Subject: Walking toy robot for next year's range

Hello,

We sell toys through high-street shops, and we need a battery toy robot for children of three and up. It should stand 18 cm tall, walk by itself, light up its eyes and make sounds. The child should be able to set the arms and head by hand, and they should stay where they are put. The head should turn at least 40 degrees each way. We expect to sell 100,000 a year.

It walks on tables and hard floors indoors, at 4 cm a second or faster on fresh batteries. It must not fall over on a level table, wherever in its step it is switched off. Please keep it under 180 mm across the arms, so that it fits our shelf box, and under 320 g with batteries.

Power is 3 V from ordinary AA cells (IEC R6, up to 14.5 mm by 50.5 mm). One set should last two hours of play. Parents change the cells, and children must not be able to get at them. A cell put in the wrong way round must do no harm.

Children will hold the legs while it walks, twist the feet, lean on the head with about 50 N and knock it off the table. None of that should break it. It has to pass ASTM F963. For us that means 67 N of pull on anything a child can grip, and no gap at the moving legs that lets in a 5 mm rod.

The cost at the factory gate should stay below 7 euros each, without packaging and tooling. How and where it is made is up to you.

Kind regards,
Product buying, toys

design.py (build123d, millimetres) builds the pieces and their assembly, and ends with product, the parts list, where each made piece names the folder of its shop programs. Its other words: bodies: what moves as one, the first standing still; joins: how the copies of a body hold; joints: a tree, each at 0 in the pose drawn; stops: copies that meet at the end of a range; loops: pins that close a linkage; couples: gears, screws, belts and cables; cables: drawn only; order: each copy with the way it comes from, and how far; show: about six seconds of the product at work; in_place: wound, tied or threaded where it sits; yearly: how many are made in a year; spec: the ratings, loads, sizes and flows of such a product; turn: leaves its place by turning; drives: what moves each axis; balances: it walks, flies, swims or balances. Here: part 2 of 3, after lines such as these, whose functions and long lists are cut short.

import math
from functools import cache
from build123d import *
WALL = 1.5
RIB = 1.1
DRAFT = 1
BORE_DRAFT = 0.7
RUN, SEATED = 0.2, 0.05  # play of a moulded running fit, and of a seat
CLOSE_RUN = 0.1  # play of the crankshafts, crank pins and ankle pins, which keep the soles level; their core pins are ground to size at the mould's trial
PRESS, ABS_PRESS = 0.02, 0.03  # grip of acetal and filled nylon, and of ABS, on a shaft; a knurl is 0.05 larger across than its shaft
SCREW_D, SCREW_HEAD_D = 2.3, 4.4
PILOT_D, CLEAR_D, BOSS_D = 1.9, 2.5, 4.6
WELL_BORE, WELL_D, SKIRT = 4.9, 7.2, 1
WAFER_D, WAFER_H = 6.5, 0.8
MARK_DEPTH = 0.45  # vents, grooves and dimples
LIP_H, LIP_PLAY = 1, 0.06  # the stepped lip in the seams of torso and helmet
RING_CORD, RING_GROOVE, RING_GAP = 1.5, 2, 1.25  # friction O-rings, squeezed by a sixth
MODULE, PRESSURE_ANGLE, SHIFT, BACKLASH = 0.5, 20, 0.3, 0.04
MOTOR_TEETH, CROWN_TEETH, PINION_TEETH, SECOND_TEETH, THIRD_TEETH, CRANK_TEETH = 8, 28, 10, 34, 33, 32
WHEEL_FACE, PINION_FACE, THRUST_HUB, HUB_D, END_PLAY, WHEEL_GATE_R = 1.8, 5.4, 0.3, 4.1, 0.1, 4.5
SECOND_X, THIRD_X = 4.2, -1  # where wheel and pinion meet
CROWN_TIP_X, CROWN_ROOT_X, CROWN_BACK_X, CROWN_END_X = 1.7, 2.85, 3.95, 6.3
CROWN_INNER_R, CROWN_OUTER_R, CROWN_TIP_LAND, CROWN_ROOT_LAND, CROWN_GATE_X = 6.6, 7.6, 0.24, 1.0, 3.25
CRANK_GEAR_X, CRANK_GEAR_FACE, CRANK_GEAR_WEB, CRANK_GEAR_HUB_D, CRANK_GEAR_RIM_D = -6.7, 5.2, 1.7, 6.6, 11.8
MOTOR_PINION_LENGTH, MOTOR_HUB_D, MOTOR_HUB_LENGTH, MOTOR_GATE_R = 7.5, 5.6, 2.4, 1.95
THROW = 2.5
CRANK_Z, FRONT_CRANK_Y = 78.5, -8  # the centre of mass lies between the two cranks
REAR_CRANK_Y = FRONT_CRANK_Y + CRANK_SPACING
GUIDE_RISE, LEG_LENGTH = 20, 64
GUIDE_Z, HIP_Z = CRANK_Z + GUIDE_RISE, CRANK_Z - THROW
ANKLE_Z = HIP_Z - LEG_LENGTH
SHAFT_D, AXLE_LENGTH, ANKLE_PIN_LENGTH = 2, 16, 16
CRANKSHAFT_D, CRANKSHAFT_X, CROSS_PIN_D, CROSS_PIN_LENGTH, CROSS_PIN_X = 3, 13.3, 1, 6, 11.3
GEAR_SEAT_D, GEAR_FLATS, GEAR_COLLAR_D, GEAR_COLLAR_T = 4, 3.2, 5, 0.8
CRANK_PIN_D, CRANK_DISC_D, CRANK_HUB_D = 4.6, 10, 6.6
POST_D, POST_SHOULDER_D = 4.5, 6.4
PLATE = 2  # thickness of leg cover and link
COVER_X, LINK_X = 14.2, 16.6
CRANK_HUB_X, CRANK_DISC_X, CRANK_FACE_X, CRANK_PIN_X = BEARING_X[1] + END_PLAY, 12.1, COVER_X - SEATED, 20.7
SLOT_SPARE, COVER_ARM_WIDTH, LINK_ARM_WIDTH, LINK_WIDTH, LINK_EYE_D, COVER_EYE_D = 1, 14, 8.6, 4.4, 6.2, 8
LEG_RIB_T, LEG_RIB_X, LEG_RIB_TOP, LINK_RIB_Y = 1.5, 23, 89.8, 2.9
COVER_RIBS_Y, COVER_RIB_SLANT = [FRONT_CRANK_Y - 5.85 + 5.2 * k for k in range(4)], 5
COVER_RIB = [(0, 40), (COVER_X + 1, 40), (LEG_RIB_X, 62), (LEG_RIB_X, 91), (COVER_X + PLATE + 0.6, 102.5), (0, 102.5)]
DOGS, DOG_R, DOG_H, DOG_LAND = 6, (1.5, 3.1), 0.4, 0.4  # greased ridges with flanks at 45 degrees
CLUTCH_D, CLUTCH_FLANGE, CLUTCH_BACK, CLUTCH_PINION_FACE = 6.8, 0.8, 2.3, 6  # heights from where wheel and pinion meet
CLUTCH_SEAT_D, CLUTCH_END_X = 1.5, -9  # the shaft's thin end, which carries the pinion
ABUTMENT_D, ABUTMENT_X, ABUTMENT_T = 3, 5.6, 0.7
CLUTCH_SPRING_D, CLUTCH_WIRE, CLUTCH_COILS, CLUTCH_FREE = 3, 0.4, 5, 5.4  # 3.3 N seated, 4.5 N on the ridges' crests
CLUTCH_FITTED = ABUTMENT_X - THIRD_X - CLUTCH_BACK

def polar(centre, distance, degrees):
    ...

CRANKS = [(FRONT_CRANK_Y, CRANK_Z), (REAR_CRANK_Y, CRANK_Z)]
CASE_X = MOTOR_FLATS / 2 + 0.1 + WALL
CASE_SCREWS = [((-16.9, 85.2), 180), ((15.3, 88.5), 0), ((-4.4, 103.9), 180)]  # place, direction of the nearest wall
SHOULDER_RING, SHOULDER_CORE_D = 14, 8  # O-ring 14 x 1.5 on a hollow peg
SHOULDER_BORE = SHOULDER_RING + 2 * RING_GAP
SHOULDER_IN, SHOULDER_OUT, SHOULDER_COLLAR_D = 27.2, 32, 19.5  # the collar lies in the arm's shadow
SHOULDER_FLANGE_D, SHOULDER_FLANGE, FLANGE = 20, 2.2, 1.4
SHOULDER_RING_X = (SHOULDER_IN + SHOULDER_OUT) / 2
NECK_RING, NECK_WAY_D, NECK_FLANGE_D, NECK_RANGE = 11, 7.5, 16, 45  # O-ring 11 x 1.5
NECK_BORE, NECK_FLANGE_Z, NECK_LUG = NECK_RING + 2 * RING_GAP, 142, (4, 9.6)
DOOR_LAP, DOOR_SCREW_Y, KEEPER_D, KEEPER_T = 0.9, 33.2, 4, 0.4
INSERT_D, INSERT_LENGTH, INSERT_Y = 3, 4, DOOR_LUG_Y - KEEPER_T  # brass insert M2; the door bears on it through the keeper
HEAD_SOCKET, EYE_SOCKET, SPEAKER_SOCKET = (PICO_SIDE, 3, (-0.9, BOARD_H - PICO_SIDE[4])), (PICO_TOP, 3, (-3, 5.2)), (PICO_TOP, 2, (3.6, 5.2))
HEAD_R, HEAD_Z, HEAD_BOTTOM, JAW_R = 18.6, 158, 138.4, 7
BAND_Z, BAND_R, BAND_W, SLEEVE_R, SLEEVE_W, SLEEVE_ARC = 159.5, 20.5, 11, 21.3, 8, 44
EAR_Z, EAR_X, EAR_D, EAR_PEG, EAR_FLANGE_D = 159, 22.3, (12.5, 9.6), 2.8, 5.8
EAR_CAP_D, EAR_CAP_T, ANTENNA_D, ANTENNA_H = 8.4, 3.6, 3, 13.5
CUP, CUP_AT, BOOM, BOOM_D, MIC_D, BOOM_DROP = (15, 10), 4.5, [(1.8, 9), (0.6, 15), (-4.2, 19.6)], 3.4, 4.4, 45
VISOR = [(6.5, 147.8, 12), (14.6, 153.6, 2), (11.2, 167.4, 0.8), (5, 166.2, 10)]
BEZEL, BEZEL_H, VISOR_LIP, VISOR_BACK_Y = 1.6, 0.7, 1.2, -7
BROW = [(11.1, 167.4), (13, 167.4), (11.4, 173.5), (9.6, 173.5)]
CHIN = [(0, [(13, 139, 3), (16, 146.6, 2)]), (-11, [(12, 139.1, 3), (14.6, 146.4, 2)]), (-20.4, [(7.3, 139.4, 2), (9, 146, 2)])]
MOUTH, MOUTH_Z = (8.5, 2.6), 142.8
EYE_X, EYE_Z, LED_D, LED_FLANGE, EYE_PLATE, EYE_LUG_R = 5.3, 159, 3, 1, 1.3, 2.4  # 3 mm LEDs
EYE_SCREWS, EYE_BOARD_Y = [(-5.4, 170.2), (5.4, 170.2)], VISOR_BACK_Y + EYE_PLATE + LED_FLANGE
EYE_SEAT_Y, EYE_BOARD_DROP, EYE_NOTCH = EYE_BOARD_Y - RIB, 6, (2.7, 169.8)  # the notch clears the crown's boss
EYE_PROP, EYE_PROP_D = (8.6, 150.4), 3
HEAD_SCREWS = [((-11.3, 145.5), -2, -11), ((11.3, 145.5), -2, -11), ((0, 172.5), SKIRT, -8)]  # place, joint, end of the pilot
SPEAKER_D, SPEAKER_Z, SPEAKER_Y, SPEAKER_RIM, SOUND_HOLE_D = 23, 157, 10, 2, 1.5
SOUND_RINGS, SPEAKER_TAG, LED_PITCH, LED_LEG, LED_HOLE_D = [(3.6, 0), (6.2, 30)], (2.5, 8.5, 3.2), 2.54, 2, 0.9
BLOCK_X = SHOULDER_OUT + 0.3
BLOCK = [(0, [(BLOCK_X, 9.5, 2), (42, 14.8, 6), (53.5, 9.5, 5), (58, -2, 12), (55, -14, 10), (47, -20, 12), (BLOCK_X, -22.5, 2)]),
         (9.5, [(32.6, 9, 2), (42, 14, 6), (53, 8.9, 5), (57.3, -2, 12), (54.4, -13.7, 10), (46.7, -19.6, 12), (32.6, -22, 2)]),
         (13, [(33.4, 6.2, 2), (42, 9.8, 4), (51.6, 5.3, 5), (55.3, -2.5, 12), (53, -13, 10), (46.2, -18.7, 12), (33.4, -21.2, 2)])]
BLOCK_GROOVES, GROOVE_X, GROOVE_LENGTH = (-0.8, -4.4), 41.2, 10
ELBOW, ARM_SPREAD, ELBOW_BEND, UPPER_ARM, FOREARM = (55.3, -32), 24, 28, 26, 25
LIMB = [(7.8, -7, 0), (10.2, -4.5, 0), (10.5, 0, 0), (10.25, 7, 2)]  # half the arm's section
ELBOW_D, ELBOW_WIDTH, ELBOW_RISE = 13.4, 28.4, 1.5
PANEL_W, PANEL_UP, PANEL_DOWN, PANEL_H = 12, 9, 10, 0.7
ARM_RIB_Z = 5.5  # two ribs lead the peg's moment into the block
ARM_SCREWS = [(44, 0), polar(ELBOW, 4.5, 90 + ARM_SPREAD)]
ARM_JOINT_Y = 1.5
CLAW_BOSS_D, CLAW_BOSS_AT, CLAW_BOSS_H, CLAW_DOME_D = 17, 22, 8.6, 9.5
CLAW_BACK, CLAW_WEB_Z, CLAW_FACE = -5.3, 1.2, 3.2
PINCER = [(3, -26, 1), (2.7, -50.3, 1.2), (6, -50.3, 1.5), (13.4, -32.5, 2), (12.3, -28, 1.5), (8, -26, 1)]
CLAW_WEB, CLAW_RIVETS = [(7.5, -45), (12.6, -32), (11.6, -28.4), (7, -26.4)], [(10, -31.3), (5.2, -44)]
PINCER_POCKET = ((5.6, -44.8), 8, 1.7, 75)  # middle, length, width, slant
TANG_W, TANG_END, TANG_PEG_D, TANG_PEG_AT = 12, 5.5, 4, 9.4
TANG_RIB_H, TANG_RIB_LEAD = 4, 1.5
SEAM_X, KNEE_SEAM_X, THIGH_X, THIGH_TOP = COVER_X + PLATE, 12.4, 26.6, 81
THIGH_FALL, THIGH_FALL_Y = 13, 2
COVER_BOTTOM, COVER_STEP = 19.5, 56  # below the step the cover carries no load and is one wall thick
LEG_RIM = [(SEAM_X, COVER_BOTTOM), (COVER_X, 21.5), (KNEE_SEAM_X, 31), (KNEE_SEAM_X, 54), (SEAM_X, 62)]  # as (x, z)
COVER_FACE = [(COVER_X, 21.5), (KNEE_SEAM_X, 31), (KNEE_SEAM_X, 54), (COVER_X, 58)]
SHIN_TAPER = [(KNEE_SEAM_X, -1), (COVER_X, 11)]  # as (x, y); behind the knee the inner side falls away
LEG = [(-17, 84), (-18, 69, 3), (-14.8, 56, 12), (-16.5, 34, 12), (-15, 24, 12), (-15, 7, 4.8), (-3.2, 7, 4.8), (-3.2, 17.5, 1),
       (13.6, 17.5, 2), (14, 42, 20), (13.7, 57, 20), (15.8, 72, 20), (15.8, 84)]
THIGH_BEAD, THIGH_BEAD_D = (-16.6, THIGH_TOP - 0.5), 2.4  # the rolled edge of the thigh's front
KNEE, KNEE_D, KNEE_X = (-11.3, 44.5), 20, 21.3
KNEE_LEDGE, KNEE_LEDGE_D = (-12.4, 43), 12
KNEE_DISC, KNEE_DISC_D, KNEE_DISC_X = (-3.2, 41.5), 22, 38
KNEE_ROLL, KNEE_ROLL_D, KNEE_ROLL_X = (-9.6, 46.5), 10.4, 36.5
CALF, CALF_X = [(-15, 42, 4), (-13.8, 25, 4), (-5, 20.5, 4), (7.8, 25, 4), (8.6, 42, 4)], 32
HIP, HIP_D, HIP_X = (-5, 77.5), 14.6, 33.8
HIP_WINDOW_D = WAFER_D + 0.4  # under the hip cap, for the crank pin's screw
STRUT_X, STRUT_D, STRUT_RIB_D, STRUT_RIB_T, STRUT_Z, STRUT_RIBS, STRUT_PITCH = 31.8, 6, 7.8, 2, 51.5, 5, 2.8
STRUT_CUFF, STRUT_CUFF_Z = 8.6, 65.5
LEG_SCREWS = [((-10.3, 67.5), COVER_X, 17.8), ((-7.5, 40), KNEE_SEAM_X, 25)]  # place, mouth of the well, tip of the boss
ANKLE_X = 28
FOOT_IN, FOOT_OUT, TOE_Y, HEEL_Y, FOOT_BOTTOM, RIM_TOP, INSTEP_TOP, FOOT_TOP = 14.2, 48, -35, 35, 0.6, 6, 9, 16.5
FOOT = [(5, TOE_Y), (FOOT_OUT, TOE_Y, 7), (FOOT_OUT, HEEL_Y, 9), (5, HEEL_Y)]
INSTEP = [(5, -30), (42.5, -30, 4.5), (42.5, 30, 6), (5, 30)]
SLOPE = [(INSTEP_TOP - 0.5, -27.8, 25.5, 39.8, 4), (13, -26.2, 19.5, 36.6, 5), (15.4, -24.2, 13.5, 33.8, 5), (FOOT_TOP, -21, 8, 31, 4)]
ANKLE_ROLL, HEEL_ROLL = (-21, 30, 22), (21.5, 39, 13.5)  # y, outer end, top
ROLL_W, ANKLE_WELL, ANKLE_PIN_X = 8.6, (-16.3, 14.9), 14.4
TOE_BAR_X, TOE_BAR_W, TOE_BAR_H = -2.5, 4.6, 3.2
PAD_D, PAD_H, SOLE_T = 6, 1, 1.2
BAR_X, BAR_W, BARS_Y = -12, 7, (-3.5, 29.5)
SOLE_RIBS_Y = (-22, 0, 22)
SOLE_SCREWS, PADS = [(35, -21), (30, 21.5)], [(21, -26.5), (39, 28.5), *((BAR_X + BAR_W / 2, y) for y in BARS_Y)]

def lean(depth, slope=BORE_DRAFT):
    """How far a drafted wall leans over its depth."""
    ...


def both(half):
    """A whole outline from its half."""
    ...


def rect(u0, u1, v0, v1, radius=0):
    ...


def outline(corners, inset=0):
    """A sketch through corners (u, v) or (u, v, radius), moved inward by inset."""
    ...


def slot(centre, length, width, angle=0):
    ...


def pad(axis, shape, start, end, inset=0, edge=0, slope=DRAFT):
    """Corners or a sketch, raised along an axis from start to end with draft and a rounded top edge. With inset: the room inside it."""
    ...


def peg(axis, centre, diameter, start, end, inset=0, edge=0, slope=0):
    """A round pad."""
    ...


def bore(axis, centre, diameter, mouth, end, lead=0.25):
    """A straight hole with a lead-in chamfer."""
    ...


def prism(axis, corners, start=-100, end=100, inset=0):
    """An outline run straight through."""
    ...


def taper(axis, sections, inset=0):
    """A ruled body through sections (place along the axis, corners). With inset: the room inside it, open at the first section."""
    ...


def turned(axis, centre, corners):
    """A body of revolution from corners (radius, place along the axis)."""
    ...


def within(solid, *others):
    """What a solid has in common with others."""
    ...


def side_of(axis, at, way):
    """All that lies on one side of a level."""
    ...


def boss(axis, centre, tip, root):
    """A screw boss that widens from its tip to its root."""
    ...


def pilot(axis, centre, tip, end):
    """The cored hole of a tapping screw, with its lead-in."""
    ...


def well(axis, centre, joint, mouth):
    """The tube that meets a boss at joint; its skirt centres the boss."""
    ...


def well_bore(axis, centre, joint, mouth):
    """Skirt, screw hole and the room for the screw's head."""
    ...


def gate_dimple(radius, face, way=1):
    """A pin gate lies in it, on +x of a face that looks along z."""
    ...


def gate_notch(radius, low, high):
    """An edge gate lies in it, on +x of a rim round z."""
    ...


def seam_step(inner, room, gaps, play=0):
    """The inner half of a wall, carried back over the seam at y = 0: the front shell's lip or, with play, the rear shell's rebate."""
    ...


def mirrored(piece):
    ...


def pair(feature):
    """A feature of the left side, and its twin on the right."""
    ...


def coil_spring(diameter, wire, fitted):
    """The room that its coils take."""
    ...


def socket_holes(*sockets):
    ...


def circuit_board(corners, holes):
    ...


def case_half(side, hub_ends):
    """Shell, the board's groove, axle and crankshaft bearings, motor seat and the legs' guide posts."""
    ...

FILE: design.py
def make_gearbox_right():
    root = WALL - CASE_X
    with BuildPart() as part:
        add(case_half(-1, [-CROWN_END_X, SECOND_X - PINION_FACE, THIRD_X - CLUTCH_PINION_FACE]))
        for at, toward in CASE_SCREWS:
            add(boss("x", at, -root, root))
            add(pad("x", slot(polar(at, 1.5, toward), 4, 3, toward), root, 0))
            add(pilot("x", at, -root, root), mode=Mode.SUBTRACT)
    return part.part


@cache
def teeth_outline(teeth, shift):
    """Involute teeth, the first on +x. Pinions are shifted out and wheels in."""
    angle = math.radians(PRESSURE_ANGLE)
    pitch = MODULE * teeth / 2
    base, root, tip = pitch * math.cos(angle), pitch - MODULE * (1.25 - shift), pitch + MODULE * min(1 + shift, 1.2)

    def half(radius):
        slope = math.acos(min(base / radius, 1))
        at_pitch = (math.pi / 2 + 2 * shift * math.tan(angle)) / teeth - BACKLASH / pitch / 2
        return math.degrees(at_pitch + (math.tan(angle) - angle) - (math.tan(slope) - slope))

    foot = max(base, root)
    rise, fall = ([polar((0, 0), r, way * half(r)) for r in (root, foot, (foot + tip) / 2, tip)] for way in (-1, 1))
    with BuildLine() as tooth:
        for flank in (rise, fall):
            ThreePointArc(*flank[1:])
            if foot > root:
                Line(*flank[:2])
        Line(rise[-1], fall[-1])
        Line(fall[0], polar((0, 0), root, 360 / teeth - half(root)))
    with BuildSketch() as sketch:
        make_face([edge.rotate(Axis.Z, 360 * k / teeth) for k in range(teeth) for edge in tooth.edges()])
    return sketch.sketch


def make_motor_pinion():
    """Its thick hub carries the press fit; under the teeth the shaft only slides in. It goes on until the shaft's end meets the anvil."""
    hub = MOTOR_PINION_LENGTH - MOTOR_HUB_LENGTH
    with BuildPart() as part:
        extrude(teeth_outline(MOTOR_TEETH, SHIFT), amount=hub)
        add(peg("z", (0, 0), MOTOR_HUB_D, hub, MOTOR_PINION_LENGTH))
        add([bore("z", (0, 0), SHAFT_D - PRESS, MOTOR_PINION_LENGTH, hub, 0.15), peg("z", (0, 0), SHAFT_D + PRESS, 0, hub),
             gate_dimple(MOTOR_GATE_R, MOTOR_PINION_LENGTH)], mode=Mode.SUBTRACT)
    return part.part


def make_crown_gear():
    """Crown and first pinion in one; z is the robot's x. Its gate lies in a notch of the rim."""
    tooth = both([(CROWN_ROOT_LAND / 2, CROWN_ROOT_X), (CROWN_TIP_LAND / 2, CROWN_TIP_X)])
    with BuildPart() as part:
        add(peg("z", (0, 0), 2 * CROWN_OUTER_R, CROWN_ROOT_X, CROWN_BACK_X))
        add(peg("z", (0, 0), HUB_D, CROWN_ROOT_X, -CROWN_END_X, slope=BORE_DRAFT))
        add(pad("z", teeth_outline(PINION_TEETH, SHIFT), CROWN_BACK_X, CROWN_END_X, slope=0))
        with PolarLocations(0, CROWN_TEETH):
            add(prism("x", tooth, CROWN_INNER_R, CROWN_OUTER_R - 0.05))
        add([bore("z", (0, 0), SHAFT_D + RUN, CROWN_END_X, -CROWN_END_X, 0.15), gate_notch(CROWN_OUTER_R, CROWN_GATE_X, CROWN_BACK_X)], mode=Mode.SUBTRACT)
    return part.part


def make_compound_gear():
    with BuildPart() as part:
        extrude(teeth_outline(SECOND_TEETH, -SHIFT), amount=WHEEL_FACE)
        extrude(teeth_outline(PINION_TEETH, SHIFT), amount=-PINION_FACE)
        add(peg("z", (0, 0), HUB_D, WHEEL_FACE, WHEEL_FACE + THRUST_HUB))
        add([bore("z", (0, 0), SHAFT_D + RUN, WHEEL_FACE + THRUST_HUB, -PINION_FACE, 0.15), gate_dimple(WHEEL_GATE_R, WHEEL_FACE)], mode=Mode.SUBTRACT)
    return part.part


def dogs(spare=0):
    """The clutch's ridges; with spare, the grooves that they lie in."""
    ridge = both([(DOG_LAND / 2 + DOG_H + spare, CLUTCH_FLANGE), (DOG_LAND / 2, CLUTCH_FLANGE + DOG_H + spare)])
    return [Rot(0, 0, 360 * (k + 0.5) / DOGS) * prism("x", ridge, DOG_R[0] - 4 * spare, DOG_R[1] + 4 * spare) for k in range(DOGS)]


def make_clutch_pinion():
    """It drives both crank gears, and takes its torque through the ridges on its flange. It is pressed home against the shaft's shoulder."""
    with BuildPart() as part:
        extrude(teeth_outline(PINION_TEETH, SHIFT), amount=-CLUTCH_PINION_FACE)
        add([peg("z", (0, 0), CLUTCH_D, 0, CLUTCH_FLANGE), *dogs()])
        add([bore("z", (0, 0), CLUTCH_SEAT_D - PRESS, CLUTCH_FLANGE, -CLUTCH_PINION_FACE, 0.08), gate_notch(CLUTCH_D / 2, 0, CLUTCH_FLANGE)], mode=Mode.SUBTRACT)
    return part.part


def make_clutch_wheel():
    """It is free on the shaft. When a leg is held or forced, it climbs the ridges against the spring and clicks over."""
    with BuildPart() as part:
        extrude(teeth_outline(THIRD_TEETH, -SHIFT), amount=WHEEL_FACE)
        add(peg("z", (0, 0), CLUTCH_D, WHEEL_FACE, CLUTCH_BACK))
        add([peg("z", (0, 0), CLUTCH_D + 3 * RUN, 0, CLUTCH_FLANGE), *dogs(0.04)], mode=Mode.SUBTRACT)
        add([bore("z", (0, 0), SHAFT_D + RUN, CLUTCH_FLANGE, CLUTCH_BACK, 0.1), gate_dimple(WHEEL_GATE_R, WHEEL_FACE)], mode=Mode.SUBTRACT)
    return part.part


def make_clutch_spring():
    return coil_spring(CLUTCH_SPRING_D, CLUTCH_WIRE, CLUTCH_FITTED)


def flatted_bore(diameter, across, mouth, end, lead=0.25):
    """A press fit on a seat with two flats, with its lead-in."""
    throat, half = mouth + math.copysign(lead, end - mouth), (across - PRESS) / 2
    flats = prism("x", both([(half + lead, mouth), (half, throat), (half, end)]))
    return within(bore("z", (0, 0), diameter - PRESS, mouth, end, lead), flats)


def make_crank_gear():
    """It slides over the journal onto its seat, against the collar. Its one spoke is the timing mark: the two gears go in with their spokes parallel."""
    hub, rim, spread = CRANK_GEAR_HUB_D / 2, CRANK_GEAR_RIM_D / 2, lean(CRANK_GEAR_FACE - CRANK_GEAR_WEB, DRAFT)
    with BuildPart() as part:
        extrude(teeth_outline(CRANK_TEETH, -SHIFT), amount=CRANK_GEAR_FACE)
        pocket = [(hub, CRANK_GEAR_FACE), (hub + spread, CRANK_GEAR_WEB), (rim - spread, CRANK_GEAR_WEB), (rim, CRANK_GEAR_FACE)]
        add(turned("z", (0, 0), pocket), mode=Mode.SUBTRACT)
        add(pad("z", rect(-rim - 0.3, 0.3 - hub, -RIB / 2, RIB / 2), CRANK_GEAR_WEB, CRANK_GEAR_FACE - 0.5))
        add([flatted_bore(GEAR_SEAT_D, GEAR_FLATS, 0, CRANK_GEAR_FACE), gate_dimple(WHEEL_GATE_R, 0, -1)], mode=Mode.SUBTRACT)
    return part.part


def rod_profile(steps, chamfer=0.2):
    """A half section with chamfered ends, from steps (diameter, from, to)."""
    (first, start, _), (last, _, end) = steps[0], steps[-1]
    side = [(diameter / 2, z) for diameter, *span in steps for z in span]
    return [(0, start), (first / 2 - chamfer, start), (first / 2, start + chamfer), *side[1:-1], (last / 2, end - chamfer), (last / 2 - chamfer, end), (0, end)]


def rod(steps, chamfer=0.2):
    with BuildPart() as part:
        revolve(Plane.XZ * outline(rod_profile(steps, chamfer)), Axis.Z)
    return part.part


CLUTCH_SHOULDER_X, GEAR_SEAT = THIRD_X + CLUTCH_FLANGE, (CRANK_GEAR_X, CRANK_GEAR_X + CRANK_GEAR_FACE)
CLUTCH_SHAFT = [(CLUTCH_SEAT_D, CLUTCH_END_X, CLUTCH_SHOULDER_X), (SHAFT_D, CLUTCH_SHOULDER_X, ABUTMENT_X),
                (ABUTMENT_D, ABUTMENT_X, ABUTMENT_X + ABUTMENT_T), (SHAFT_D, ABUTMENT_X + ABUTMENT_T, AXLE_LENGTH / 2)]
CRANKSHAFT = [(CRANKSHAFT_D, -CRANKSHAFT_X, CRANK_GEAR_X - GEAR_COLLAR_T), (GEAR_COLLAR_D, CRANK_GEAR_X - GEAR_COLLAR_T, CRANK_GEAR_X),
              (GEAR_SEAT_D, *GEAR_SEAT), (CRANKSHAFT_D, GEAR_SEAT[1], CRANKSHAFT_X)]
ANKLE_PIN = [(SHAFT_D, 0, ANKLE_PIN_LENGTH)]


def make_clutch_shaft():
    """z is the robot's x. The pinion sits on a knurl, and the spring bears on the collar."""
    return rod(CLUTCH_SHAFT)


def make_crankshaft():
    """z is the robot's x. Its two cross holes are square to the flats."""
    with BuildPart() as part:
        add(rod(CRANKSHAFT))
        for way in (1, -1):
            add(prism("z", rect(-5, 5, way * GEAR_FLATS / 2, way * 5), *GEAR_SEAT), mode=Mode.SUBTRACT)
            add(peg("y", (0, way * CROSS_PIN_X), CROSS_PIN_D, -CRANKSHAFT_D, CRANKSHAFT_D), mode=Mode.SUBTRACT)
    return part.part


def make_ankle_pin():
    """Knurled at z = 0, where it sits in the foot's inner wall."""
    return rod(ANKLE_PIN)


def cross_hole(way):
    """One half of the hole in a crank's hub."""
    return bore("y", (0, CROSS_PIN_X), CROSS_PIN_D, way * CRANK_HUB_D / 2, 0, 0.15)


def make_crank():
    """z is the distance from the robot's middle; the pin lies toward +x. It is pushed on until the shaft meets the floor of its socket, and pinned."""
    with BuildPart() as part:
        add(peg("z", (0, 0), CRANK_DISC_D, CRANK_DISC_X, CRANK_FACE_X, slope=DRAFT))
        add(peg("z", (0, 0), CRANK_HUB_D, CRANK_DISC_X, CRANK_HUB_X, slope=DRAFT))
        add(peg("z", (THROW, 0), CRANK_PIN_D, CRANK_FACE_X, CRANK_PIN_X, edge=0.3))
        add([bore("z", (0, 0), CRANKSHAFT_D - PRESS / 2, CRANK_HUB_X, CRANKSHAFT_X), cross_hole(1), cross_hole(-1),
             pilot("z", (THROW, 0), CRANK_PIN_X, CRANK_FACE_X)], mode=Mode.SUBTRACT)
    return part.part


# ================================================================ head
@cache
def skull(inset=0):
    """The plain helmet: a dome on a drum with a rounded jaw."""
    radius, jaw_z = HEAD_R - inset, HEAD_BOTTOM + 0.5 + JAW_R
    with BuildPart() as part:
        with BuildSketch(Plane.XZ):
            with BuildLine():
                Line((0, HEAD_BOTTOM + inset), (HEAD_R - JAW_R, jaw_z - JAW_R + inset))
                CenterArc((HEAD_R - JAW_R, jaw_z), JAW_R - inset, -90, 90)
                Line((radius, jaw_z), (radius, HEAD_Z))
                CenterArc((0, HEAD_Z), radius, 0, 90)
                Line((0, HEAD_Z + radius), (0, HEAD_BOTTOM + inset))
            make_face()
        revolve(axis=Axis.Z)
    return part.part


def band(radius, width, start, arc, inset=0):
    """A stretch of the headband."""
    section = [(12, -width / 2 - 0.6), (radius - 0.2, 0.3 - width / 2, 3), (radius, 0), (radius - 0.2, width / 2 - 0.3, 3), (12, width / 2 + 0.6)]
    with BuildPart() as part:
        revolve(outline(section, inset), -Axis.Y, arc)
    return Pos(0, 0, BAND_Z) * Rot(0, -start, 0) * part.part


@cache
def helmet_body(way, inset=0):
    """The front (-1) or rear (1) half with headband and ears; the front has the visor's bezel and the chin guard."""
    with BuildPart() as part:
        add(skull(inset))
        add(band(BAND_R, BAND_W, 3, 174, inset))
        if not inset:
            add([band(SLEEVE_R, SLEEVE_W, start, SLEEVE_ARC) for start in (5, 175 - SLEEVE_ARC)])
        for side in (1, -1):
            root, end = side * (HEAD_R - 4.5), side * (EAR_X - inset)
            foot, face = (diameter / 2 - inset for diameter in EAR_D)
            add(turned("x", (0, EAR_Z), [(0, root), (foot, root), (face, end - side * 0.2, 0 if inset else 1.2), (0, end)]))
        add(side_of("y", 0, -way), mode=Mode.SUBTRACT)
        if way < 0:
            add(taper("y", [(y, both(corners)) for y, corners in CHIN], inset))
        if way < 0 and not inset:
            add(within(skull(-BEZEL_H), pad("y", outline(both(VISOR), -BEZEL), -3, -25)))
            add([within(skull(0.1 - BEZEL_H), pad("y", [(side * x, z) for x, z in BROW], -3, -25)) for side in (1, -1)])
    return part.part


def helmet_openings():
    """The neck bearing and the square seats of the ear pieces."""
    seat = [polar((0, EAR_Z), (EAR_PEG + 0.1) / math.sqrt(2), angle) for angle in (0, 90, 180, 270)]
    return [peg("z", (0, 0), NECK_BORE, HEAD_BOTTOM - 1, NECK_FLANGE_Z + 1), prism("x", seat, -EAR_X - 1, EAR_X + 1)]


def helmet_lip(play=0):
    """It runs over the headband and down the cheeks."""
    gaps = [rect(-30, 30, EAR_Z - EAR_D[0] / 2, EAR_Z + EAR_D[0] / 2), rect(-30, 30, HEAD_BOTTOM - 1, HEAD_BOTTOM + JAW_R + 2)]
    return seam_step(helmet_body(1, WALL / 2), helmet_body(1, WALL), gaps, play)


def helmet_half(way):
    with BuildPart() as part:
        add(helmet_body(way))
        add(helmet_body(way, WALL), mode=Mode.SUBTRACT)
        add(within(pad("y", rect(-9, 9, HEAD_BOTTOM, NECK_FLANGE_Z), way * 22, 0, slope=BORE_DRAFT), helmet_body(way, WALL / 2)))
        add(helmet_openings(), mode=Mode.SUBTRACT)
    return part.part


def make_helmet_front():
    inner = helmet_body(-1, WALL / 2)
    with BuildPart() as part:
        add([helmet_half(-1), helmet_lip()])
        add(prism("y", both(VISOR), -25, -6), mode=Mode.SUBTRACT)
        add(pad("y", slot((0, MOUTH_Z), *MOUTH), CHIN[-1][0] - 1, CHIN[-1][0] + MARK_DEPTH, slope=0), mode=Mode.SUBTRACT)
        add(pad("y", slot((0, MOUTH_Z), MOUTH[0] - 1.6, MOUTH[1] - 1.6), CHIN[-1][0] + MARK_DEPTH, CHIN[-1][0], slope=0))
        for at, tip, end in (*HEAD_SCREWS, *((at, EYE_SEAT_Y, -10.5) for at in EYE_SCREWS)):
            stem = boss("y", at, tip, -20)
            add([within(stem, inner), within(stem, side_of("y", 0, 1))] if tip > 0 else within(stem, inner))
            add(pilot("y", at, tip, end), mode=Mode.SUBTRACT)
    return part.part


def make_helmet_rear():
    """With the speaker's seat, and two ribs that stop the neck's lug."""
    inner, rim = helmet_body(1, WALL / 2), SPEAKER_D / 2 + 0.05
    stop = (NECK_LUG[1] * math.sin(math.radians(NECK_RANGE)) + NECK_LUG[0] / 2 * math.cos(math.radians(NECK_RANGE)))
    with BuildPart() as part:
        add(helmet_half(1))
        add(helmet_lip(LIP_PLAY), mode=Mode.SUBTRACT)
        lip = SPEAKER_Y - SPEAKER_RIM
        seat = [(rim - 1.3, SPEAKER_Y), (rim, SPEAKER_Y), (rim, lip), (rim + RIB, lip), (rim + RIB + 0.2, 18), (rim - 1.5, 18)]
        add(within(turned("y", (0, SPEAKER_Z), seat), inner))
        rib = pad("y", rect(stop - 0.1, stop + 1.6, HEAD_BOTTOM, NECK_FLANGE_Z + FLANGE + 0.1), 18, 4, slope=BORE_DRAFT)
        add(pair(within(rib, inner)))
        for at, joint, _ in HEAD_SCREWS:
            tube = well("y", at, joint, 18)
            add([within(tube, inner), within(tube, side_of("y", 0, -1))] if joint < SKIRT else within(tube, inner))
            add(well_bore("y", at, joint, 18), mode=Mode.SUBTRACT)
        holes = [(0, SPEAKER_Z), *(polar((0, SPEAKER_Z), radius, start + 60 * k) for radius, start in SOUND_RINGS for k in range(6))]
        add([peg("y", at, SOUND_HOLE_D, 12, 22) for at in holes], mode=Mode.SUBTRACT)
    return part.part


def make_visor():
    """It goes in from inside; its lip lies behind the bezel."""
    with BuildPart() as part:
        add(within(skull(0.1), prism("y", both(VISOR), VISOR_BACK_Y, -25, inset=0.1)))
        add(within(skull(WALL + 0.05), prism("y", both(VISOR), VISOR_BACK_Y, -25, inset=-VISOR_LIP)))
        add(skull(WALL + 1.35), mode=Mode.SUBTRACT)
    return part.part


def eye_lug_step():
    """The helmet's two bosses stand in it."""
    return prism("y", rect(-9, 9, EYE_SCREWS[0][1] - BOSS_D / 2 - RUN, 200), VISOR_BACK_Y - 1, EYE_SEAT_Y)


def eye_lugs(low, base=0):
    """Two screw lugs with the notch between them, down to a height; z is measured from base."""
    (x, z), (notch, floor) = EYE_SCREWS[1], EYE_NOTCH
    half = [(x + EYE_LUG_R, low, 1), (x + EYE_LUG_R, z + EYE_LUG_R, 2.2), (notch, z + EYE_LUG_R, 1), (notch, floor, 1)]
    return both([(u, v - base, radius) for u, v, radius in half])


EYE_BOARD_OUTLINE = eye_lugs(EYE_Z - EYE_BOARD_DROP, EYE_Z)
EYE_BOARD_SCREWS = [(x, z - EYE_Z) for x, z in EYE_SCREWS]
LED_HOLES = [[(x, way * LED_PITCH / 2) for way in (1, -1)] for x in (-EYE_X, EYE_X)]


def make_eye_board():
    """It carries the LEDs underneath, and the sockets of the neck's and the speaker's leads on top. The origin lies between the eyes."""
    holes = [*((at, CLEAR_D) for at in EYE_BOARD_SCREWS), *((at, LED_HOLE_D) for legs in LED_HOLES for at in legs)]
    return circuit_board(EYE_BOARD_OUTLINE, holes + socket_holes(EYE_SOCKET, SPEAKER_SOCKET))


def make_eye_holder():
    """The dark face behind the visor. Both LEDs stand in it, and it keeps the visor in; two props reach back to the speaker's rim."""
    back = VISOR_BACK_Y + EYE_PLATE
    with BuildPart() as part:
        add(pad("y", outline(both(VISOR), -0.8), VISOR_BACK_Y, back))
        add(pad("y", eye_lugs(EYE_SCREWS[0][1] - 4), VISOR_BACK_Y, EYE_BOARD_Y))
        add(eye_lug_step(), mode=Mode.SUBTRACT)
        add(pair(peg("y", EYE_PROP, EYE_PROP_D, back, SPEAKER_Y - SPEAKER_RIM - RUN, edge=0.4, slope=BORE_DRAFT)))
        for x in (EYE_X, -EYE_X):
            add(pad("y", slot((x, EYE_Z), 8.5, 5.6, 90), VISOR_BACK_Y, VISOR_BACK_Y - 1.5, edge=0.6))
            add(bore("y", (x, EYE_Z), LED_D + 0.1, back, VISOR_BACK_Y - 2, 0.15), mode=Mode.SUBTRACT)
        add([peg("y", at, CLEAR_D, VISOR_BACK_Y - 1, VISOR_BACK_Y + 3) for at in EYE_SCREWS], mode=Mode.SUBTRACT)
    return part.part


def ear_peg():
    """The square peg and flange that the helmet's seam traps; x runs outward from the ear's face."""
    with BuildPart() as part:
        add(prism("x", rect(-EAR_PEG / 2, EAR_PEG / 2, -EAR_PEG / 2, EAR_PEG / 2), -WALL - 0.5, 0.5))
        face, back = -WALL - 0.1, -WALL - FLANGE
        add(turned("x", (0, 0), [(0, face), (EAR_FLANGE_D / 2, face - 0.15), (EAR_FLANGE_D / 2, back + 0.1), (1, back), (0, back)]))
    return part.part


def make_antenna():
    """Soft, like the headset, so that it bends aside in a fall."""
    with BuildPart() as part:
        radius, crown = EAR_CAP_D / 2, EAR_CAP_T + 0.2
        add(turned("x", (0, 0), [(0, 0), (EAR_PEG * 0.8, 0), (radius, 0.1), (radius, crown - 0.4, 1.5), (1, crown), (0, crown)]))
        add(peg("z", (EAR_CAP_T / 2, 0), ANTENNA_D, 0, ANTENNA_H, edge=1.3))
        add(Rot(45, 0, 0) * ear_peg())
    return part.part


def make_headset():
    """Ear cup, boom and microphone, lying flat; the boom runs toward +y."""
    with BuildPart() as part:
        add(pad("x", slot((CUP_AT, 0), *CUP), 0, EAR_CAP_T + 0.2, edge=2.4, slope=0))
        add(prism("y", [(0, 0), (0.15, -8), (EAR_CAP_T, -8), (EAR_CAP_T + 0.15, 0), (EAR_CAP_T, 8), (0.15, 8)]), mode=Mode.INTERSECT)
        with BuildLine() as boom:
            ThreePointArc(*BOOM)
        with BuildSketch(Plane(boom.line @ 0, z_dir=boom.line % 0)):
            Circle(BOOM_D / 2)
        sweep()
        with Locations(BOOM[-1]):
            Sphere(MIC_D / 2)
        add(ear_peg())
    return part.part


# ================================================================ arm
UPPER = Pos(ELBOW[0], 0, ELBOW[1]) * Rot(0, -ARM_SPREAD, 0)  # -z runs down the upper arm
FORE = UPPER * Rot(-ELBOW_BEND, 0, 0)  # -z runs down the forearm
CLAW = FORE * Rot(90, 0, 0)  # z stands out of the forearm's front


def limb(section, inset, up, down):
    """A section run down the upper arm and round the elbow."""
    mitre = [(x, y / math.cos(math.radians(ELBOW_BEND / 2)), radius) for x, y, radius in section]
    with BuildPart() as part:
        loft([UPPER * Pos(0, 0, up) * outline(section, inset),
              UPPER * Rot(-ELBOW_BEND / 2, 0, 0) * outline(mitre, inset),
              FORE * Pos(0, 0, -down) * outline(section, inset)], ruled=True)
    return part.part


def before_arm_seam():
    """All that lies in front of the arm's seam, which follows the forearm."""
    wrist = polar((0, 0), 100, -90 - ELBOW_BEND)
    return UPPER * prism("x", [(0, 100), (0, 0), wrist, (-100, wrist[1]), (-100, 100)])


@cache
def arm_body(inset=0):
    """Shoulder block, arm and elbow discs; the wrist is open."""
    with BuildPart() as part:
        for way in (1, -1):
            add(taper("y", [(way * y, corners) for y, corners in BLOCK], inset))
        add(limb(both(LIMB), inset, UPPER_ARM, FOREARM + inset))
        end, radius = ELBOW_WIDTH / 2 - inset, ELBOW_D / 2 - inset
        profile = [(0, -end), (radius, 0.8 - end, 2.5 - inset), (radius, end - 0.8, 2.5 - inset), (0, end)]
        discs = Pos(0, 0, ELBOW_RISE) * Rot(90, 0, 0) * turned("x", (0, 0), profile)
        # the room in the discs is lowest at the seam, so that both halves leave their cores
        floor = polar((0, 0), 3.4, -90 - ELBOW_BEND)
        if inset == WALL:
            discs = within(discs, prism("x", [floor, (10, floor[1] + 0.5), (10, 10), (-10, 10), (-10, floor[1] + 0.5)]))
        add(UPPER * discs)
    return part.part


def shoulder_core():
    """The hollow of the shoulder peg."""
    radius = SHOULDER_CORE_D / 2
    return turned("x", (0, 0), [(0, SHOULDER_IN), (1, SHOULDER_IN), (radius, SHOULDER_IN + 0.3), (radius, BLOCK_X + 3), (0, BLOCK_X + 3)])


@cache
def arm_shell():
    """Both halves in one, with the shoulder peg: groove for the friction ring, flange, and its two ribs."""
    shank, inner, outer = (SHOULDER_BORE - RUN) / 2, SHOULDER_RING_X - RING_GROOVE / 2, SHOULDER_RING_X + RING_GROOVE / 2
    face, flange, end = SHOULDER_IN - 0.1, SHOULDER_FLANGE_D / 2, SHOULDER_IN - SHOULDER_FLANGE
    with BuildPart() as part:
        add(arm_body())
        add(arm_body(WALL), mode=Mode.SUBTRACT)
        ribs = [rect(BLOCK_X, 60, z - 0.6, z + 0.6) for z in (ARM_RIB_Z, -ARM_RIB_Z)]
        add([within(pad("y", rib, way * BLOCK[-1][0], 0, slope=0.5), arm_body(WALL / 2)) for rib in ribs for way in (1, -1)])
        groove = [(shank, outer), (SHOULDER_RING / 2, outer, 0.6), (SHOULDER_RING / 2, inner, 0.6), (shank, inner)]
        head = [(shank, face), (flange, face - 0.1), (flange, end), (1.4, end - 0.3), (0, end - 0.3)]
        add(turned("x", (0, 0), [(0, BLOCK_X + 0.8), (shank, BLOCK_X + 0.8), *groove, *head]))
        add(shoulder_core(), mode=Mode.SUBTRACT)
    return part.part


def wrist_window():
    """The claw's boss stands in it."""
    return CLAW * pad("z", slot((0, -CLAW_BOSS_AT - 5), CLAW_BOSS_D + 10.2, CLAW_BOSS_D + 0.2, 90), 1, 10, slope=0)

@cache
def make_left_arm_front():
    front, depth = LIMB[0][1], BLOCK[-1][0]
    with BuildPart() as part:
        add(within(arm_shell(), before_arm_seam()))
        add(limb(both([(PANEL_W / 2 - 0.5, front - PANEL_H, 0), (PANEL_W / 2, front + 0.3, 0)]), 0, PANEL_UP, PANEL_DOWN))
        add(CLAW * prism("z", rect(-1.6, 1.6, -PANEL_DOWN - 1, 2 - PANEL_DOWN), -front, 10), mode=Mode.SUBTRACT)
        add(wrist_window(), mode=Mode.SUBTRACT)
        add([pad("y", slot((GROOVE_X, z), GROOVE_LENGTH, 1), -depth - 1, MARK_DEPTH - depth, slope=0) for z in BLOCK_GROOVES], mode=Mode.SUBTRACT)
        for at, wall in zip(ARM_SCREWS, (-depth, front)):
            add(boss("y", at, ARM_JOINT_Y, wall + 1))
            add(pilot("y", at, ARM_JOINT_Y, wall + 1.2), mode=Mode.SUBTRACT)
    return part.part


def tang_rib():
    """It spans the claw's hollow tang from wall to wall, so that the claw can't swing. Its corners are cut back as a lead-in."""
    reach = TANG_W / 2 - WALL - SEATED
    with BuildPart() as part:
        add(pad("y", rect(-reach, reach, -RIB / 2, RIB / 2), 1, -TANG_RIB_H))
        chamfer(part.faces().sort_by(Axis.Y)[0].edges().sort_by(SortBy.LENGTH)[:2], TANG_RIB_LEAD)
    return part.part


@cache
def make_left_arm_rear():
    """A peg stands in the claw's hollow tang and keeps it in."""
    at = (CLAW * Pos(0, -TANG_PEG_AT, CLAW_BACK)).position
    with BuildPart() as part:
        add(arm_shell())
        add(before_arm_seam(), mode=Mode.SUBTRACT)
        add(within(peg("y", (at.X, at.Z), TANG_PEG_D, at.Y + 3, at.Y - 5, edge=0.5, slope=DRAFT), arm_body(WALL / 2)))
        add(within(Pos(at) * Rot(0, -ARM_SPREAD, 0) * tang_rib(), arm_body(WALL / 2)))
        for at, wall in zip(ARM_SCREWS, (BLOCK[-1][0], LIMB[-1][1])):
            add(well("y", at, ARM_JOINT_Y, wall - 1))
            add(well_bore("y", at, ARM_JOINT_Y, wall + 1), mode=Mode.SUBTRACT)
    return part.part


def make_right_arm_front():
    return mirrored(make_left_arm_front())


def make_right_arm_rear():
    return mirrored(make_left_arm_rear())


@cache
def claw_body(inset=0):
    """y runs up the forearm, and z out of its front; the origin is the elbow."""
    boss_at = (0, -CLAW_BOSS_AT)
    with BuildPart() as part:
        add(pad("z", rect(-TANG_W / 2, TANG_W / 2, -CLAW_BOSS_AT, -TANG_END), CLAW_BACK, -CLAW_BACK, inset, edge=0.5))
        add(peg("z", boss_at, CLAW_BOSS_D, CLAW_BACK, CLAW_BOSS_H, inset, edge=0.9, slope=DRAFT))
        add(peg("z", boss_at, CLAW_DOME_D, CLAW_BOSS_H - 2, CLAW_BOSS_H + 2.4, inset, edge=3.4, slope=DRAFT))
        add(pad("z", both(CLAW_WEB), CLAW_BACK, CLAW_WEB_Z, inset))
        if not inset:
            add([pad("z", [(side * x, *rest) for x, *rest in PINCER], CLAW_BACK, CLAW_FACE, edge=0.7) for side in (1, -1)])
    return part.part


def pincer_pockets():
    """They core the tips out from behind."""
    return pair(pad("z", slot(*PINCER_POCKET), CLAW_BACK, CLAW_FACE - WALL))


def make_claw():
    with BuildPart() as part:
        add(claw_body())
        add([claw_body(WALL), *pincer_pockets()], mode=Mode.SUBTRACT)
        inner, outer, top, floor = CLAW_DOME_D / 2 + 0.3, CLAW_BOSS_D / 2 - 1.7, CLAW_BOSS_H + 0.1, CLAW_BOSS_H - MARK_DEPTH
        groove = [(inner, top), (inner + 0.3, floor), (outer - 0.4, floor), (outer, top)]
        add(turned("z", (0, -CLAW_BOSS_AT), groove), mode=Mode.SUBTRACT)
        add([peg("z", (side * x, y), 2.4, CLAW_FACE - 0.2, CLAW_FACE + 0.7, edge=0.6) for x, y in CLAW_RIVETS for side in (1, -1)])
    return part.part


# ================================================================ leg
GUIDE_SLOT_Z, GUIDE_SLOT = HIP_Z + GUIDE_RISE, (2 * (THROW + SLOT_SPARE) + POST_D + RUN, POST_D + RUN)
COVER_ARM, LINK_ARM = (GUIDE_SLOT[0] + width - GUIDE_SLOT[1] for width in (COVER_ARM_WIDTH, LINK_ARM_WIDTH))


def inside_of(steps, shift=0):
    """All that lies on the inner side of a line that steps in at the knee and falls away behind it."""
    line = [(steps[0][0], -60), *steps, (steps[-1][0], 160)]
    behind = [*SHIN_TAPER, (SHIN_TAPER[-1][0], 100)]
    with BuildPart() as part:
        add(prism("y", [(-60, -60), *((x + shift, z) for x, z in line), (-60, 160)]))
        add(prism("z", [(-60, SHIN_TAPER[0][1]), *((x + shift, y) for x, y in behind), (-60, 100)], COVER_BOTTOM, THIGH_TOP))
    return part.part


def cover_stock():
    """All that lies on the inner side of the cover's hidden face."""
    with BuildPart() as part:
        add([inside_of(COVER_FACE, WALL), within(inside_of(COVER_FACE, PLATE), side_of("z", COVER_STEP, 1))])
    return part.part


@cache
def leg_body(inset=0):
    """Thigh and shin with the knee roll, calf, knee disc and the strut that rises to the hip cap."""
    root = THIGH_X - 2
    with BuildPart() as part:
        add(pad("x", LEG, KNEE_SEAM_X, THIGH_X, inset, edge=1.4))
        add(peg("x", KNEE, KNEE_D, KNEE_SEAM_X, KNEE_X, inset, edge=0.9, slope=DRAFT))
        add(peg("x", KNEE_LEDGE, KNEE_LEDGE_D, KNEE_X - 3, THIGH_X - 1.6 + inset / 3, inset, edge=1.2, slope=DRAFT))
        add(pad("x", CALF, root, CALF_X, inset, edge=1.5, slope=12))
        add(peg("x", KNEE_DISC, KNEE_DISC_D, root, KNEE_DISC_X, inset, edge=5, slope=3))
        add(peg("x", KNEE_ROLL, KNEE_ROLL_D, root, KNEE_ROLL_X, inset, edge=2, slope=DRAFT))
        add(pad("x", rect(HIP[0] - STRUT_CUFF / 2, HIP[0] + STRUT_CUFF / 2, STRUT_CUFF_Z, HIP[1]), root, HIP_X - 0.8, inset, edge=2.5))
        add(pad("x", rect(HIP[0] - STRUT_D / 2, HIP[0] + STRUT_D / 2, KNEE_ROLL[1], HIP[1] - 3), root, STRUT_X, inset, edge=2.6))
        seat, floor = HIP_D / 2 + SEATED + inset, THIGH_X - inset
        add(turned("x", HIP, [(0, floor), (seat, floor), (seat + lean(HIP_X - floor), HIP_X), (0, HIP_X)]), mode=Mode.SUBTRACT)
    return part.part


def above_thigh():
    """The thigh's top is level in front, and falls away behind the hip."""
    room, brink = prism("y", [(0, 0.3), (THIGH_X + 1, -0.2), (THIGH_X + 1, 20), (0, 20)]), Pos(0, THIGH_FALL_Y, THIGH_TOP)
    with BuildPart() as part:
        add([brink * room, brink * Rot(-THIGH_FALL, 0, 0) * room])
    return part.part


def link_notch():
    """The rear link leaves the shin here."""
    return pad("x", rect(REAR_CRANK_Y - LINK_WIDTH / 2 - 0.8, REAR_CRANK_Y + LINK_WIDTH / 2 + 0.7, 16, 21), SEAM_X - 1, LEG_RIB_X + 0.8)


@cache
def make_left_leg():
    """The silver outer shell. It is open at the top and on its inner side."""
    ankle, rib_x = (FRONT_CRANK_Y, ANKLE_Z), STRUT_X + (STRUT_RIB_D - STRUT_D) / 2
    with BuildPart() as part:
        add(leg_body())
        nose = prism("z", [(20, HIP[0] - 4.2), (rib_x, HIP[0] - 4, 3.7), (rib_x, HIP[0] + 4, 3.7), (20, HIP[0] + 4.2)])
        ribs = [slot((HIP[0], STRUT_Z + (k + 0.5) * STRUT_PITCH), STRUT_RIB_D, STRUT_RIB_T) for k in range(STRUT_RIBS)]
        add([within(pad("x", rib, THIGH_X - 0.5, rib_x + 1, slope=3), nose) for rib in ribs])
        add(above_thigh(), mode=Mode.SUBTRACT)
        add(peg("x", THIGH_BEAD, THIGH_BEAD_D, SEAM_X, THIGH_X - 0.6, edge=0.8, slope=DRAFT))
        add([leg_body(WALL), inside_of(LEG_RIM), link_notch()], mode=Mode.SUBTRACT)
        add(bore("x", (FRONT_CRANK_Y, HIP_Z), HIP_WINDOW_D, THIGH_X, THIGH_X - 2, 0.2), mode=Mode.SUBTRACT)
        # ankle bearing with its web, which runs out in the calf, and two screw bosses
        screws = [(at, tip, wall) for (at, _, tip), wall in zip(LEG_SCREWS, (THIGH_X, KNEE_DISC_X))]
        web = rect(FRONT_CRANK_Y - 1, FRONT_CRANK_Y + 1, ANKLE_Z - 4.2, CALF[2][1])
        gusset = rect(FRONT_CRANK_Y - RIB / 2, FRONT_CRANK_Y + RIB / 2, ANKLE_Z, KNEE_DISC[1] - KNEE_DISC_D / 2)
        run_out = prism("y", [(0, 0), (40, 0), (40, gusset[2][1]), (THIGH_X, gusset[2][1]), (SEAM_X + 1, CALF[2][1]), (0, CALF[2][1])])
        add([boss("x", ankle, SEAM_X, THIGH_X - 1), peg("x", ankle, BOSS_D, THIGH_X - 1, ANKLE_X), pad("x", web, THIGH_X - 1, SEAM_X + 0.5, slope=BORE_DRAFT),
             within(pad("x", gusset, CALF_X, SEAM_X + 1, slope=0.5), run_out, leg_body(WALL / 2)),
             *(boss("x", at, tip, wall - 1) for at, tip, wall in screws)])
        add([bore("x", ankle, SHAFT_D + CLOSE_RUN, SEAM_X, ANKLE_X), *(pilot("x", at, tip, wall - 1.3) for at, tip, wall in screws)], mode=Mode.SUBTRACT)
    return part.part


def hip_dome(inset=0):
    return peg("z", (0, 0), HIP_D, 0, HIP_X - THIGH_X, inset, edge=4, slope=2)


def make_hip_cap():
    """The hip's disc. Its spigot, which lies toward +x, is bonded into the window over the crank pin's screw."""
    height, spigot = HIP_X - THIGH_X, (math.dist(HIP, (FRONT_CRANK_Y, HIP_Z)), 0)
    with BuildPart() as part:
        add(hip_dome())
        add(hip_dome(WALL), mode=Mode.SUBTRACT)
        with BuildPart():
            add([within(peg("z", spigot, HIP_WINDOW_D - 0.1, 0, height), hip_dome(0.2)), peg("z", spigot, HIP_WINDOW_D - 0.1, 0, -WALL, edge=0.4)])
            add(peg("z", spigot, HIP_WINDOW_D - 2.5, -WALL, height, slope=BORE_DRAFT), mode=Mode.SUBTRACT)
    return part.part


@cache
def make_left_leg_cover():
    """The black inner side, let into the shell. It is the front link: a screw keeps it on the crank pin, and it slides on the guide post."""
    hip, half, top = (FRONT_CRANK_Y, HIP_Z), LEG_RIB_T / 2, GUIDE_SLOT_Z + COVER_ARM / 2
    with BuildPart() as part:
        add(within(prism("x", LEG, 0, SEAM_X + 1, inset=WALL + RUN), prism("x", rect(-50, 50, COVER_BOTTOM, THIGH_TOP))))
        add(above_thigh(), mode=Mode.SUBTRACT)
        add(peg("x", KNEE, KNEE_D - 2 * (WALL + RUN), 0, SEAM_X + 1))
        add(pad("x", slot((FRONT_CRANK_Y, GUIDE_SLOT_Z - 10), COVER_ARM + 20, COVER_ARM_WIDTH, 90), 0, SEAM_X + 1, slope=0))
        add(prism("x", rect(FRONT_CRANK_Y, COVER_RIBS_Y[-1] + half + 0.4, HIP_Z, LEG_RIB_TOP + 0.4, 0.4), 0, SEAM_X + 1))
        add(cover_stock(), mode=Mode.INTERSECT)
        # four ribs: the first follows the thigh, and the second lies between the heads of the two screws
        (first, second, third, fourth), (bend, low) = COVER_RIBS_Y, (at[1] for at, _, _ in LEG_SCREWS)
        spine = [(first + COVER_RIB_SLANT, low), (first, bend - 2.5), (first, top - 4)]
        ribs = [[*((y + half, z) for y, z in spine), *((y - half, z) for y, z in reversed(spine))],
                rect(second - half, second + half, HIP_Z + WAFER_D / 2 + 0.4, LEG_RIB_TOP),
                rect(third - half, third + half, low + 1, top - 4), rect(fourth - half, fourth + half, low + 1, LEG_RIB_TOP)]
        add([within(pad("x", rib, KNEE_SEAM_X + 1, LEG_RIB_X + 1, slope=0.5), prism("y", COVER_RIB)) for rib in ribs])
        add(inside_of(COVER_FACE), mode=Mode.SUBTRACT)
        add(peg("x", hip, COVER_EYE_D, SEAM_X, CRANK_PIN_X - CLOSE_RUN, slope=DRAFT))
        add(bore("x", hip, CRANK_PIN_D + CLOSE_RUN, COVER_X, CRANK_PIN_X, 0.3), mode=Mode.SUBTRACT)
        for hole in (slot((FRONT_CRANK_Y, GUIDE_SLOT_Z), *GUIDE_SLOT, 90), slot((REAR_CRANK_Y, HIP_Z + 2), CRANK_PIN_D + 9.4, CRANK_PIN_D + 0.8, 90)):
            add(pad("x", hole, COVER_X, SEAM_X, slope=0), mode=Mode.SUBTRACT)
        for at, mouth, tip in LEG_SCREWS:
            add(well("x", at, tip, mouth + 1))
            add(well_bore("x", at, tip, mouth - 1), mode=Mode.SUBTRACT)
    return part.part


def make_right_leg():
    return mirrored(make_left_leg())


def make_right_leg_cover():
    return mirrored(make_left_leg_cover())


def make_leg_link():
    """The rear link, which keeps the foot level. The origin is its crank pin, y runs up and z outward."""
    shank, arm, crest, half = LINK_WIDTH / 2, LINK_ARM_WIDTH / 2, LEG_RIB_X - LINK_X, LEG_RIB_T / 2
    with BuildPart() as part:
        with BuildSketch():
            add(outline(both([(shank, -LEG_LENGTH), (shank, -19), (arm, -3, 10), (arm, GUIDE_RISE)])))
            with Locations((0, -LEG_LENGTH)):
                Circle(LINK_EYE_D / 2)
            with Locations((0, GUIDE_RISE)):
                SlotOverall(LINK_ARM, LINK_ARM_WIDTH, rotation=90)
                SlotOverall(*GUIDE_SLOT, rotation=90, mode=Mode.SUBTRACT)
        extrude(amount=PLATE)
        add(peg("z", (0, 0), COVER_EYE_D - 0.2, PLATE, PLATE + 1.5, slope=DRAFT))
        add(peg("z", (0, -LEG_LENGTH), 5, PLATE, ANKLE_X - LINK_X, slope=BORE_DRAFT))
        profile = prism("x", [(-LEG_LENGTH, 0), (20, 0), (20, crest), (4, crest), (2.5, PLATE + 1), (-3, PLATE + 1), (-10, crest), (-LEG_LENGTH, crest)])
        ribs = [rect(-half, half, -LEG_LENGTH, 0), *(rect(y - half, y + half, 0, LEG_RIB_TOP - HIP_Z) for y in (LINK_RIB_Y, -LINK_RIB_Y))]
        add([within(pad("z", rib, PLATE, crest + 1, slope=DRAFT), profile) for rib in ribs])
        add(bore("z", (0, 0), CRANK_PIN_D + CLOSE_RUN, 0, crest, 0.3), mode=Mode.SUBTRACT)
        add(bore("z", (0, -LEG_LENGTH), SHAFT_D + CLOSE_RUN, 0, ANKLE_X - LINK_X), mode=Mode.SUBTRACT)
    return part.part


# ================================================================ foot
SOLE_TOP = PAD_H + SOLE_T
SOLE_INSET = WALL + 0.3
SOLE_FRONT, SOLE_SIDE = TOE_Y + TOE_BAR_W + 0.5, FOOT_OUT - SOLE_INSET
SOLE = [(FOOT_IN, SOLE_FRONT, 0.5), (SOLE_SIDE, SOLE_FRONT, 3), (SOLE_SIDE, BARS_Y[1] + BAR_W / 2, 7.5),
        *((BAR_X, BARS_Y[1] + way * BAR_W / 2, 3.4) for way in (1, -1)), (FOOT_IN, BARS_Y[1] - BAR_W / 2, 1), (FOOT_IN, BARS_Y[0] + BAR_W / 2, 1),
        *((BAR_X, BARS_Y[0] + way * BAR_W / 2, 3.4) for way in (1, -1)), (FOOT_IN, BARS_Y[0] - BAR_W / 2, 1)]


@cache
def foot_body(inset=0):
    """Rim, instep, the slope up to the ankle, and the rolls at ankle and heel; the inner side is flat."""
    with BuildPart() as part:
        add(pad("z", FOOT, FOOT_BOTTOM, RIM_TOP, inset, edge=3, slope=2))
        add(pad("z", INSTEP, FOOT_BOTTOM, INSTEP_TOP, inset, edge=2.5, slope=5))
        rows = [(z, [(5, front), (side, front, radius), (side, back, radius), (5, back)]) for z, front, back, side, radius in SLOPE]
        add(taper("z", [(rows[0][0] - inset, rows[0][1]), *rows[1:]], inset))
        for y, end, top in (ANKLE_ROLL, HEEL_ROLL):
            add(pad("z", rect(5, end, y - ROLL_W / 2, y + ROLL_W / 2), FOOT_BOTTOM, top, inset, edge=3.7))
        add(pad("z", rect(FOOT_IN, 60, -60, 60), FOOT_BOTTOM, 30, inset), mode=Mode.INTERSECT)
    return part.part


def ankle_holes():
    return [bore("x", (y, ANKLE_Z), SHAFT_D - ABS_PRESS, ANKLE_PIN_X - 0.1, ANKLE_PIN_X + ANKLE_PIN_LENGTH, 0.3) for y, _ in CRANKS]


def sole_notch():
    """The sole's bars leave the foot here."""
    return prism("z", rect(FOOT_IN - 1, FOOT_IN + 2, SOLE[0][1] - RUN, SOLE[2][1] + RUN), 0, SOLE_TOP)


@cache
def make_left_foot():
    inner, bar_end = foot_body(WALL / 2), FOOT_IN + 3
    with BuildPart() as part:
        add(foot_body())
        toe_bar = slot(((TOE_BAR_X + bar_end) / 2, TOE_Y + 0.1 + TOE_BAR_W / 2), bar_end - TOE_BAR_X, TOE_BAR_W)
        add(pad("z", toe_bar, FOOT_BOTTOM, FOOT_BOTTOM + TOE_BAR_H, edge=1.8, slope=2))
        add(foot_body(WALL), mode=Mode.SUBTRACT)
        add(prism("z", rect(SEAM_X - RUN, ANKLE_X + RUN, *ANKLE_WELL), INSTEP_TOP, FOOT_TOP + 1), mode=Mode.SUBTRACT)
        # the outer lug of the ankle pins, the sole's seat and its screw bosses
        lug = rect(ANKLE_X + RUN, ANKLE_PIN_X + ANKLE_PIN_LENGTH + 1.2, FRONT_CRANK_Y - 4, REAR_CRANK_Y + 4)
        with BuildPart():
            add([pad("z", lug, FOOT_TOP, ANKLE_Z - 3), *(boss("z", at, SOLE_TOP, FOOT_TOP) for at in SOLE_SCREWS),
                 *(pad("z", rect(FOOT_OUT - 5, FOOT_OUT, y - RIB / 2, y + RIB / 2), RIM_TOP, SOLE_TOP) for y in SOLE_RIBS_Y)])
            add(inner, mode=Mode.INTERSECT)
        add([*ankle_holes(), sole_notch(), *(pilot("z", at, SOLE_TOP, INSTEP_TOP + 1) for at in SOLE_SCREWS)], mode=Mode.SUBTRACT)
    return part.part


def make_right_foot():
    return mirrored(make_left_foot())


def make_sole():
    """A spring steel plate with two balance bars that reach under the body. Turned over, it fits the other foot."""
    with BuildPart() as part:
        with BuildSketch():
            add(outline(SOLE))
            with Locations(*SOLE_SCREWS):
                Circle(CLEAR_D / 2, mode=Mode.SUBTRACT)
        extrude(amount=SOLE_T)
    return part.part


# ================================================================ bought parts
def screw(diameter, length, head_d, head_h, point):
    """The origin is under the head; the shank points to -z."""
    with BuildPart() as part:
        shank = [(0, -length), (diameter / 2 - point / 2, -length), (diameter / 2, point - length), (diameter / 2, 0)]
        add(turned("z", (0, 0), [*shank, (head_d / 2, 0), (head_d / 2, head_h, head_h * 0.55), (0, head_h)]))
        for angle in (0, 90):
            add(pad("z", slot((0, 0), diameter, 0.5, angle), head_h, head_h * 0.3, slope=0), mode=Mode.SUBTRACT)
    return part.part


def make_long_screw():
    return screw(SCREW_D, 8, SCREW_HEAD_D, 1.9, 1.8)


def make_short_screw():
    return screw(SCREW_D, 6, SCREW_HEAD_D, 1.9, 1.8)


def make_wafer_screw():
    return screw(SCREW_D, 6, WAFER_D, WAFER_H, 1.2)


def make_door_screw():
    return screw(2, 6, 4, 1.6, 0.3)


def ring(bore_d, outer_d, low, high):
    return turned("z", (0, 0), rect(bore_d / 2, outer_d / 2, low, high))


def built(solid):
    with BuildPart() as part:
        add(solid)
    return part.part


def make_door_insert():
    return built(ring(2, INSERT_D, -INSERT_LENGTH, 0))


def make_screw_keeper():
    return built(ring(2, KEEPER_D, 0, KEEPER_T))


def make_axle():
    return rod([(SHAFT_D, 0, AXLE_LENGTH)])


def make_cross_pin():
    """A spring pin, closed up as it sits in its hole."""
    with BuildPart() as part:
        add(rod([(CROSS_PIN_D, 0, CROSS_PIN_LENGTH)], 0.1))
        add([peg("z", (0, 0), CROSS_PIN_D - 0.4, 0, CROSS_PIN_LENGTH), prism("z", rect(0, CROSS_PIN_D, -0.03, 0.03))], mode=Mode.SUBTRACT)
    return part.part


def o_ring(inner_d):
    with BuildPart() as part:
        Torus((inner_d + RING_CORD) / 2, RING_CORD / 2)
    return part.part


def make_shoulder_ring():
    return o_ring(SHOULDER_RING)


def make_neck_ring():
    return o_ring(NECK_RING)


def make_grip_pad():
    return built(turned("z", (0, 0), [(0, 0), (PAD_D / 2, 0), (PAD_D / 2, -PAD_H, 0.5), (0, -PAD_H)]))
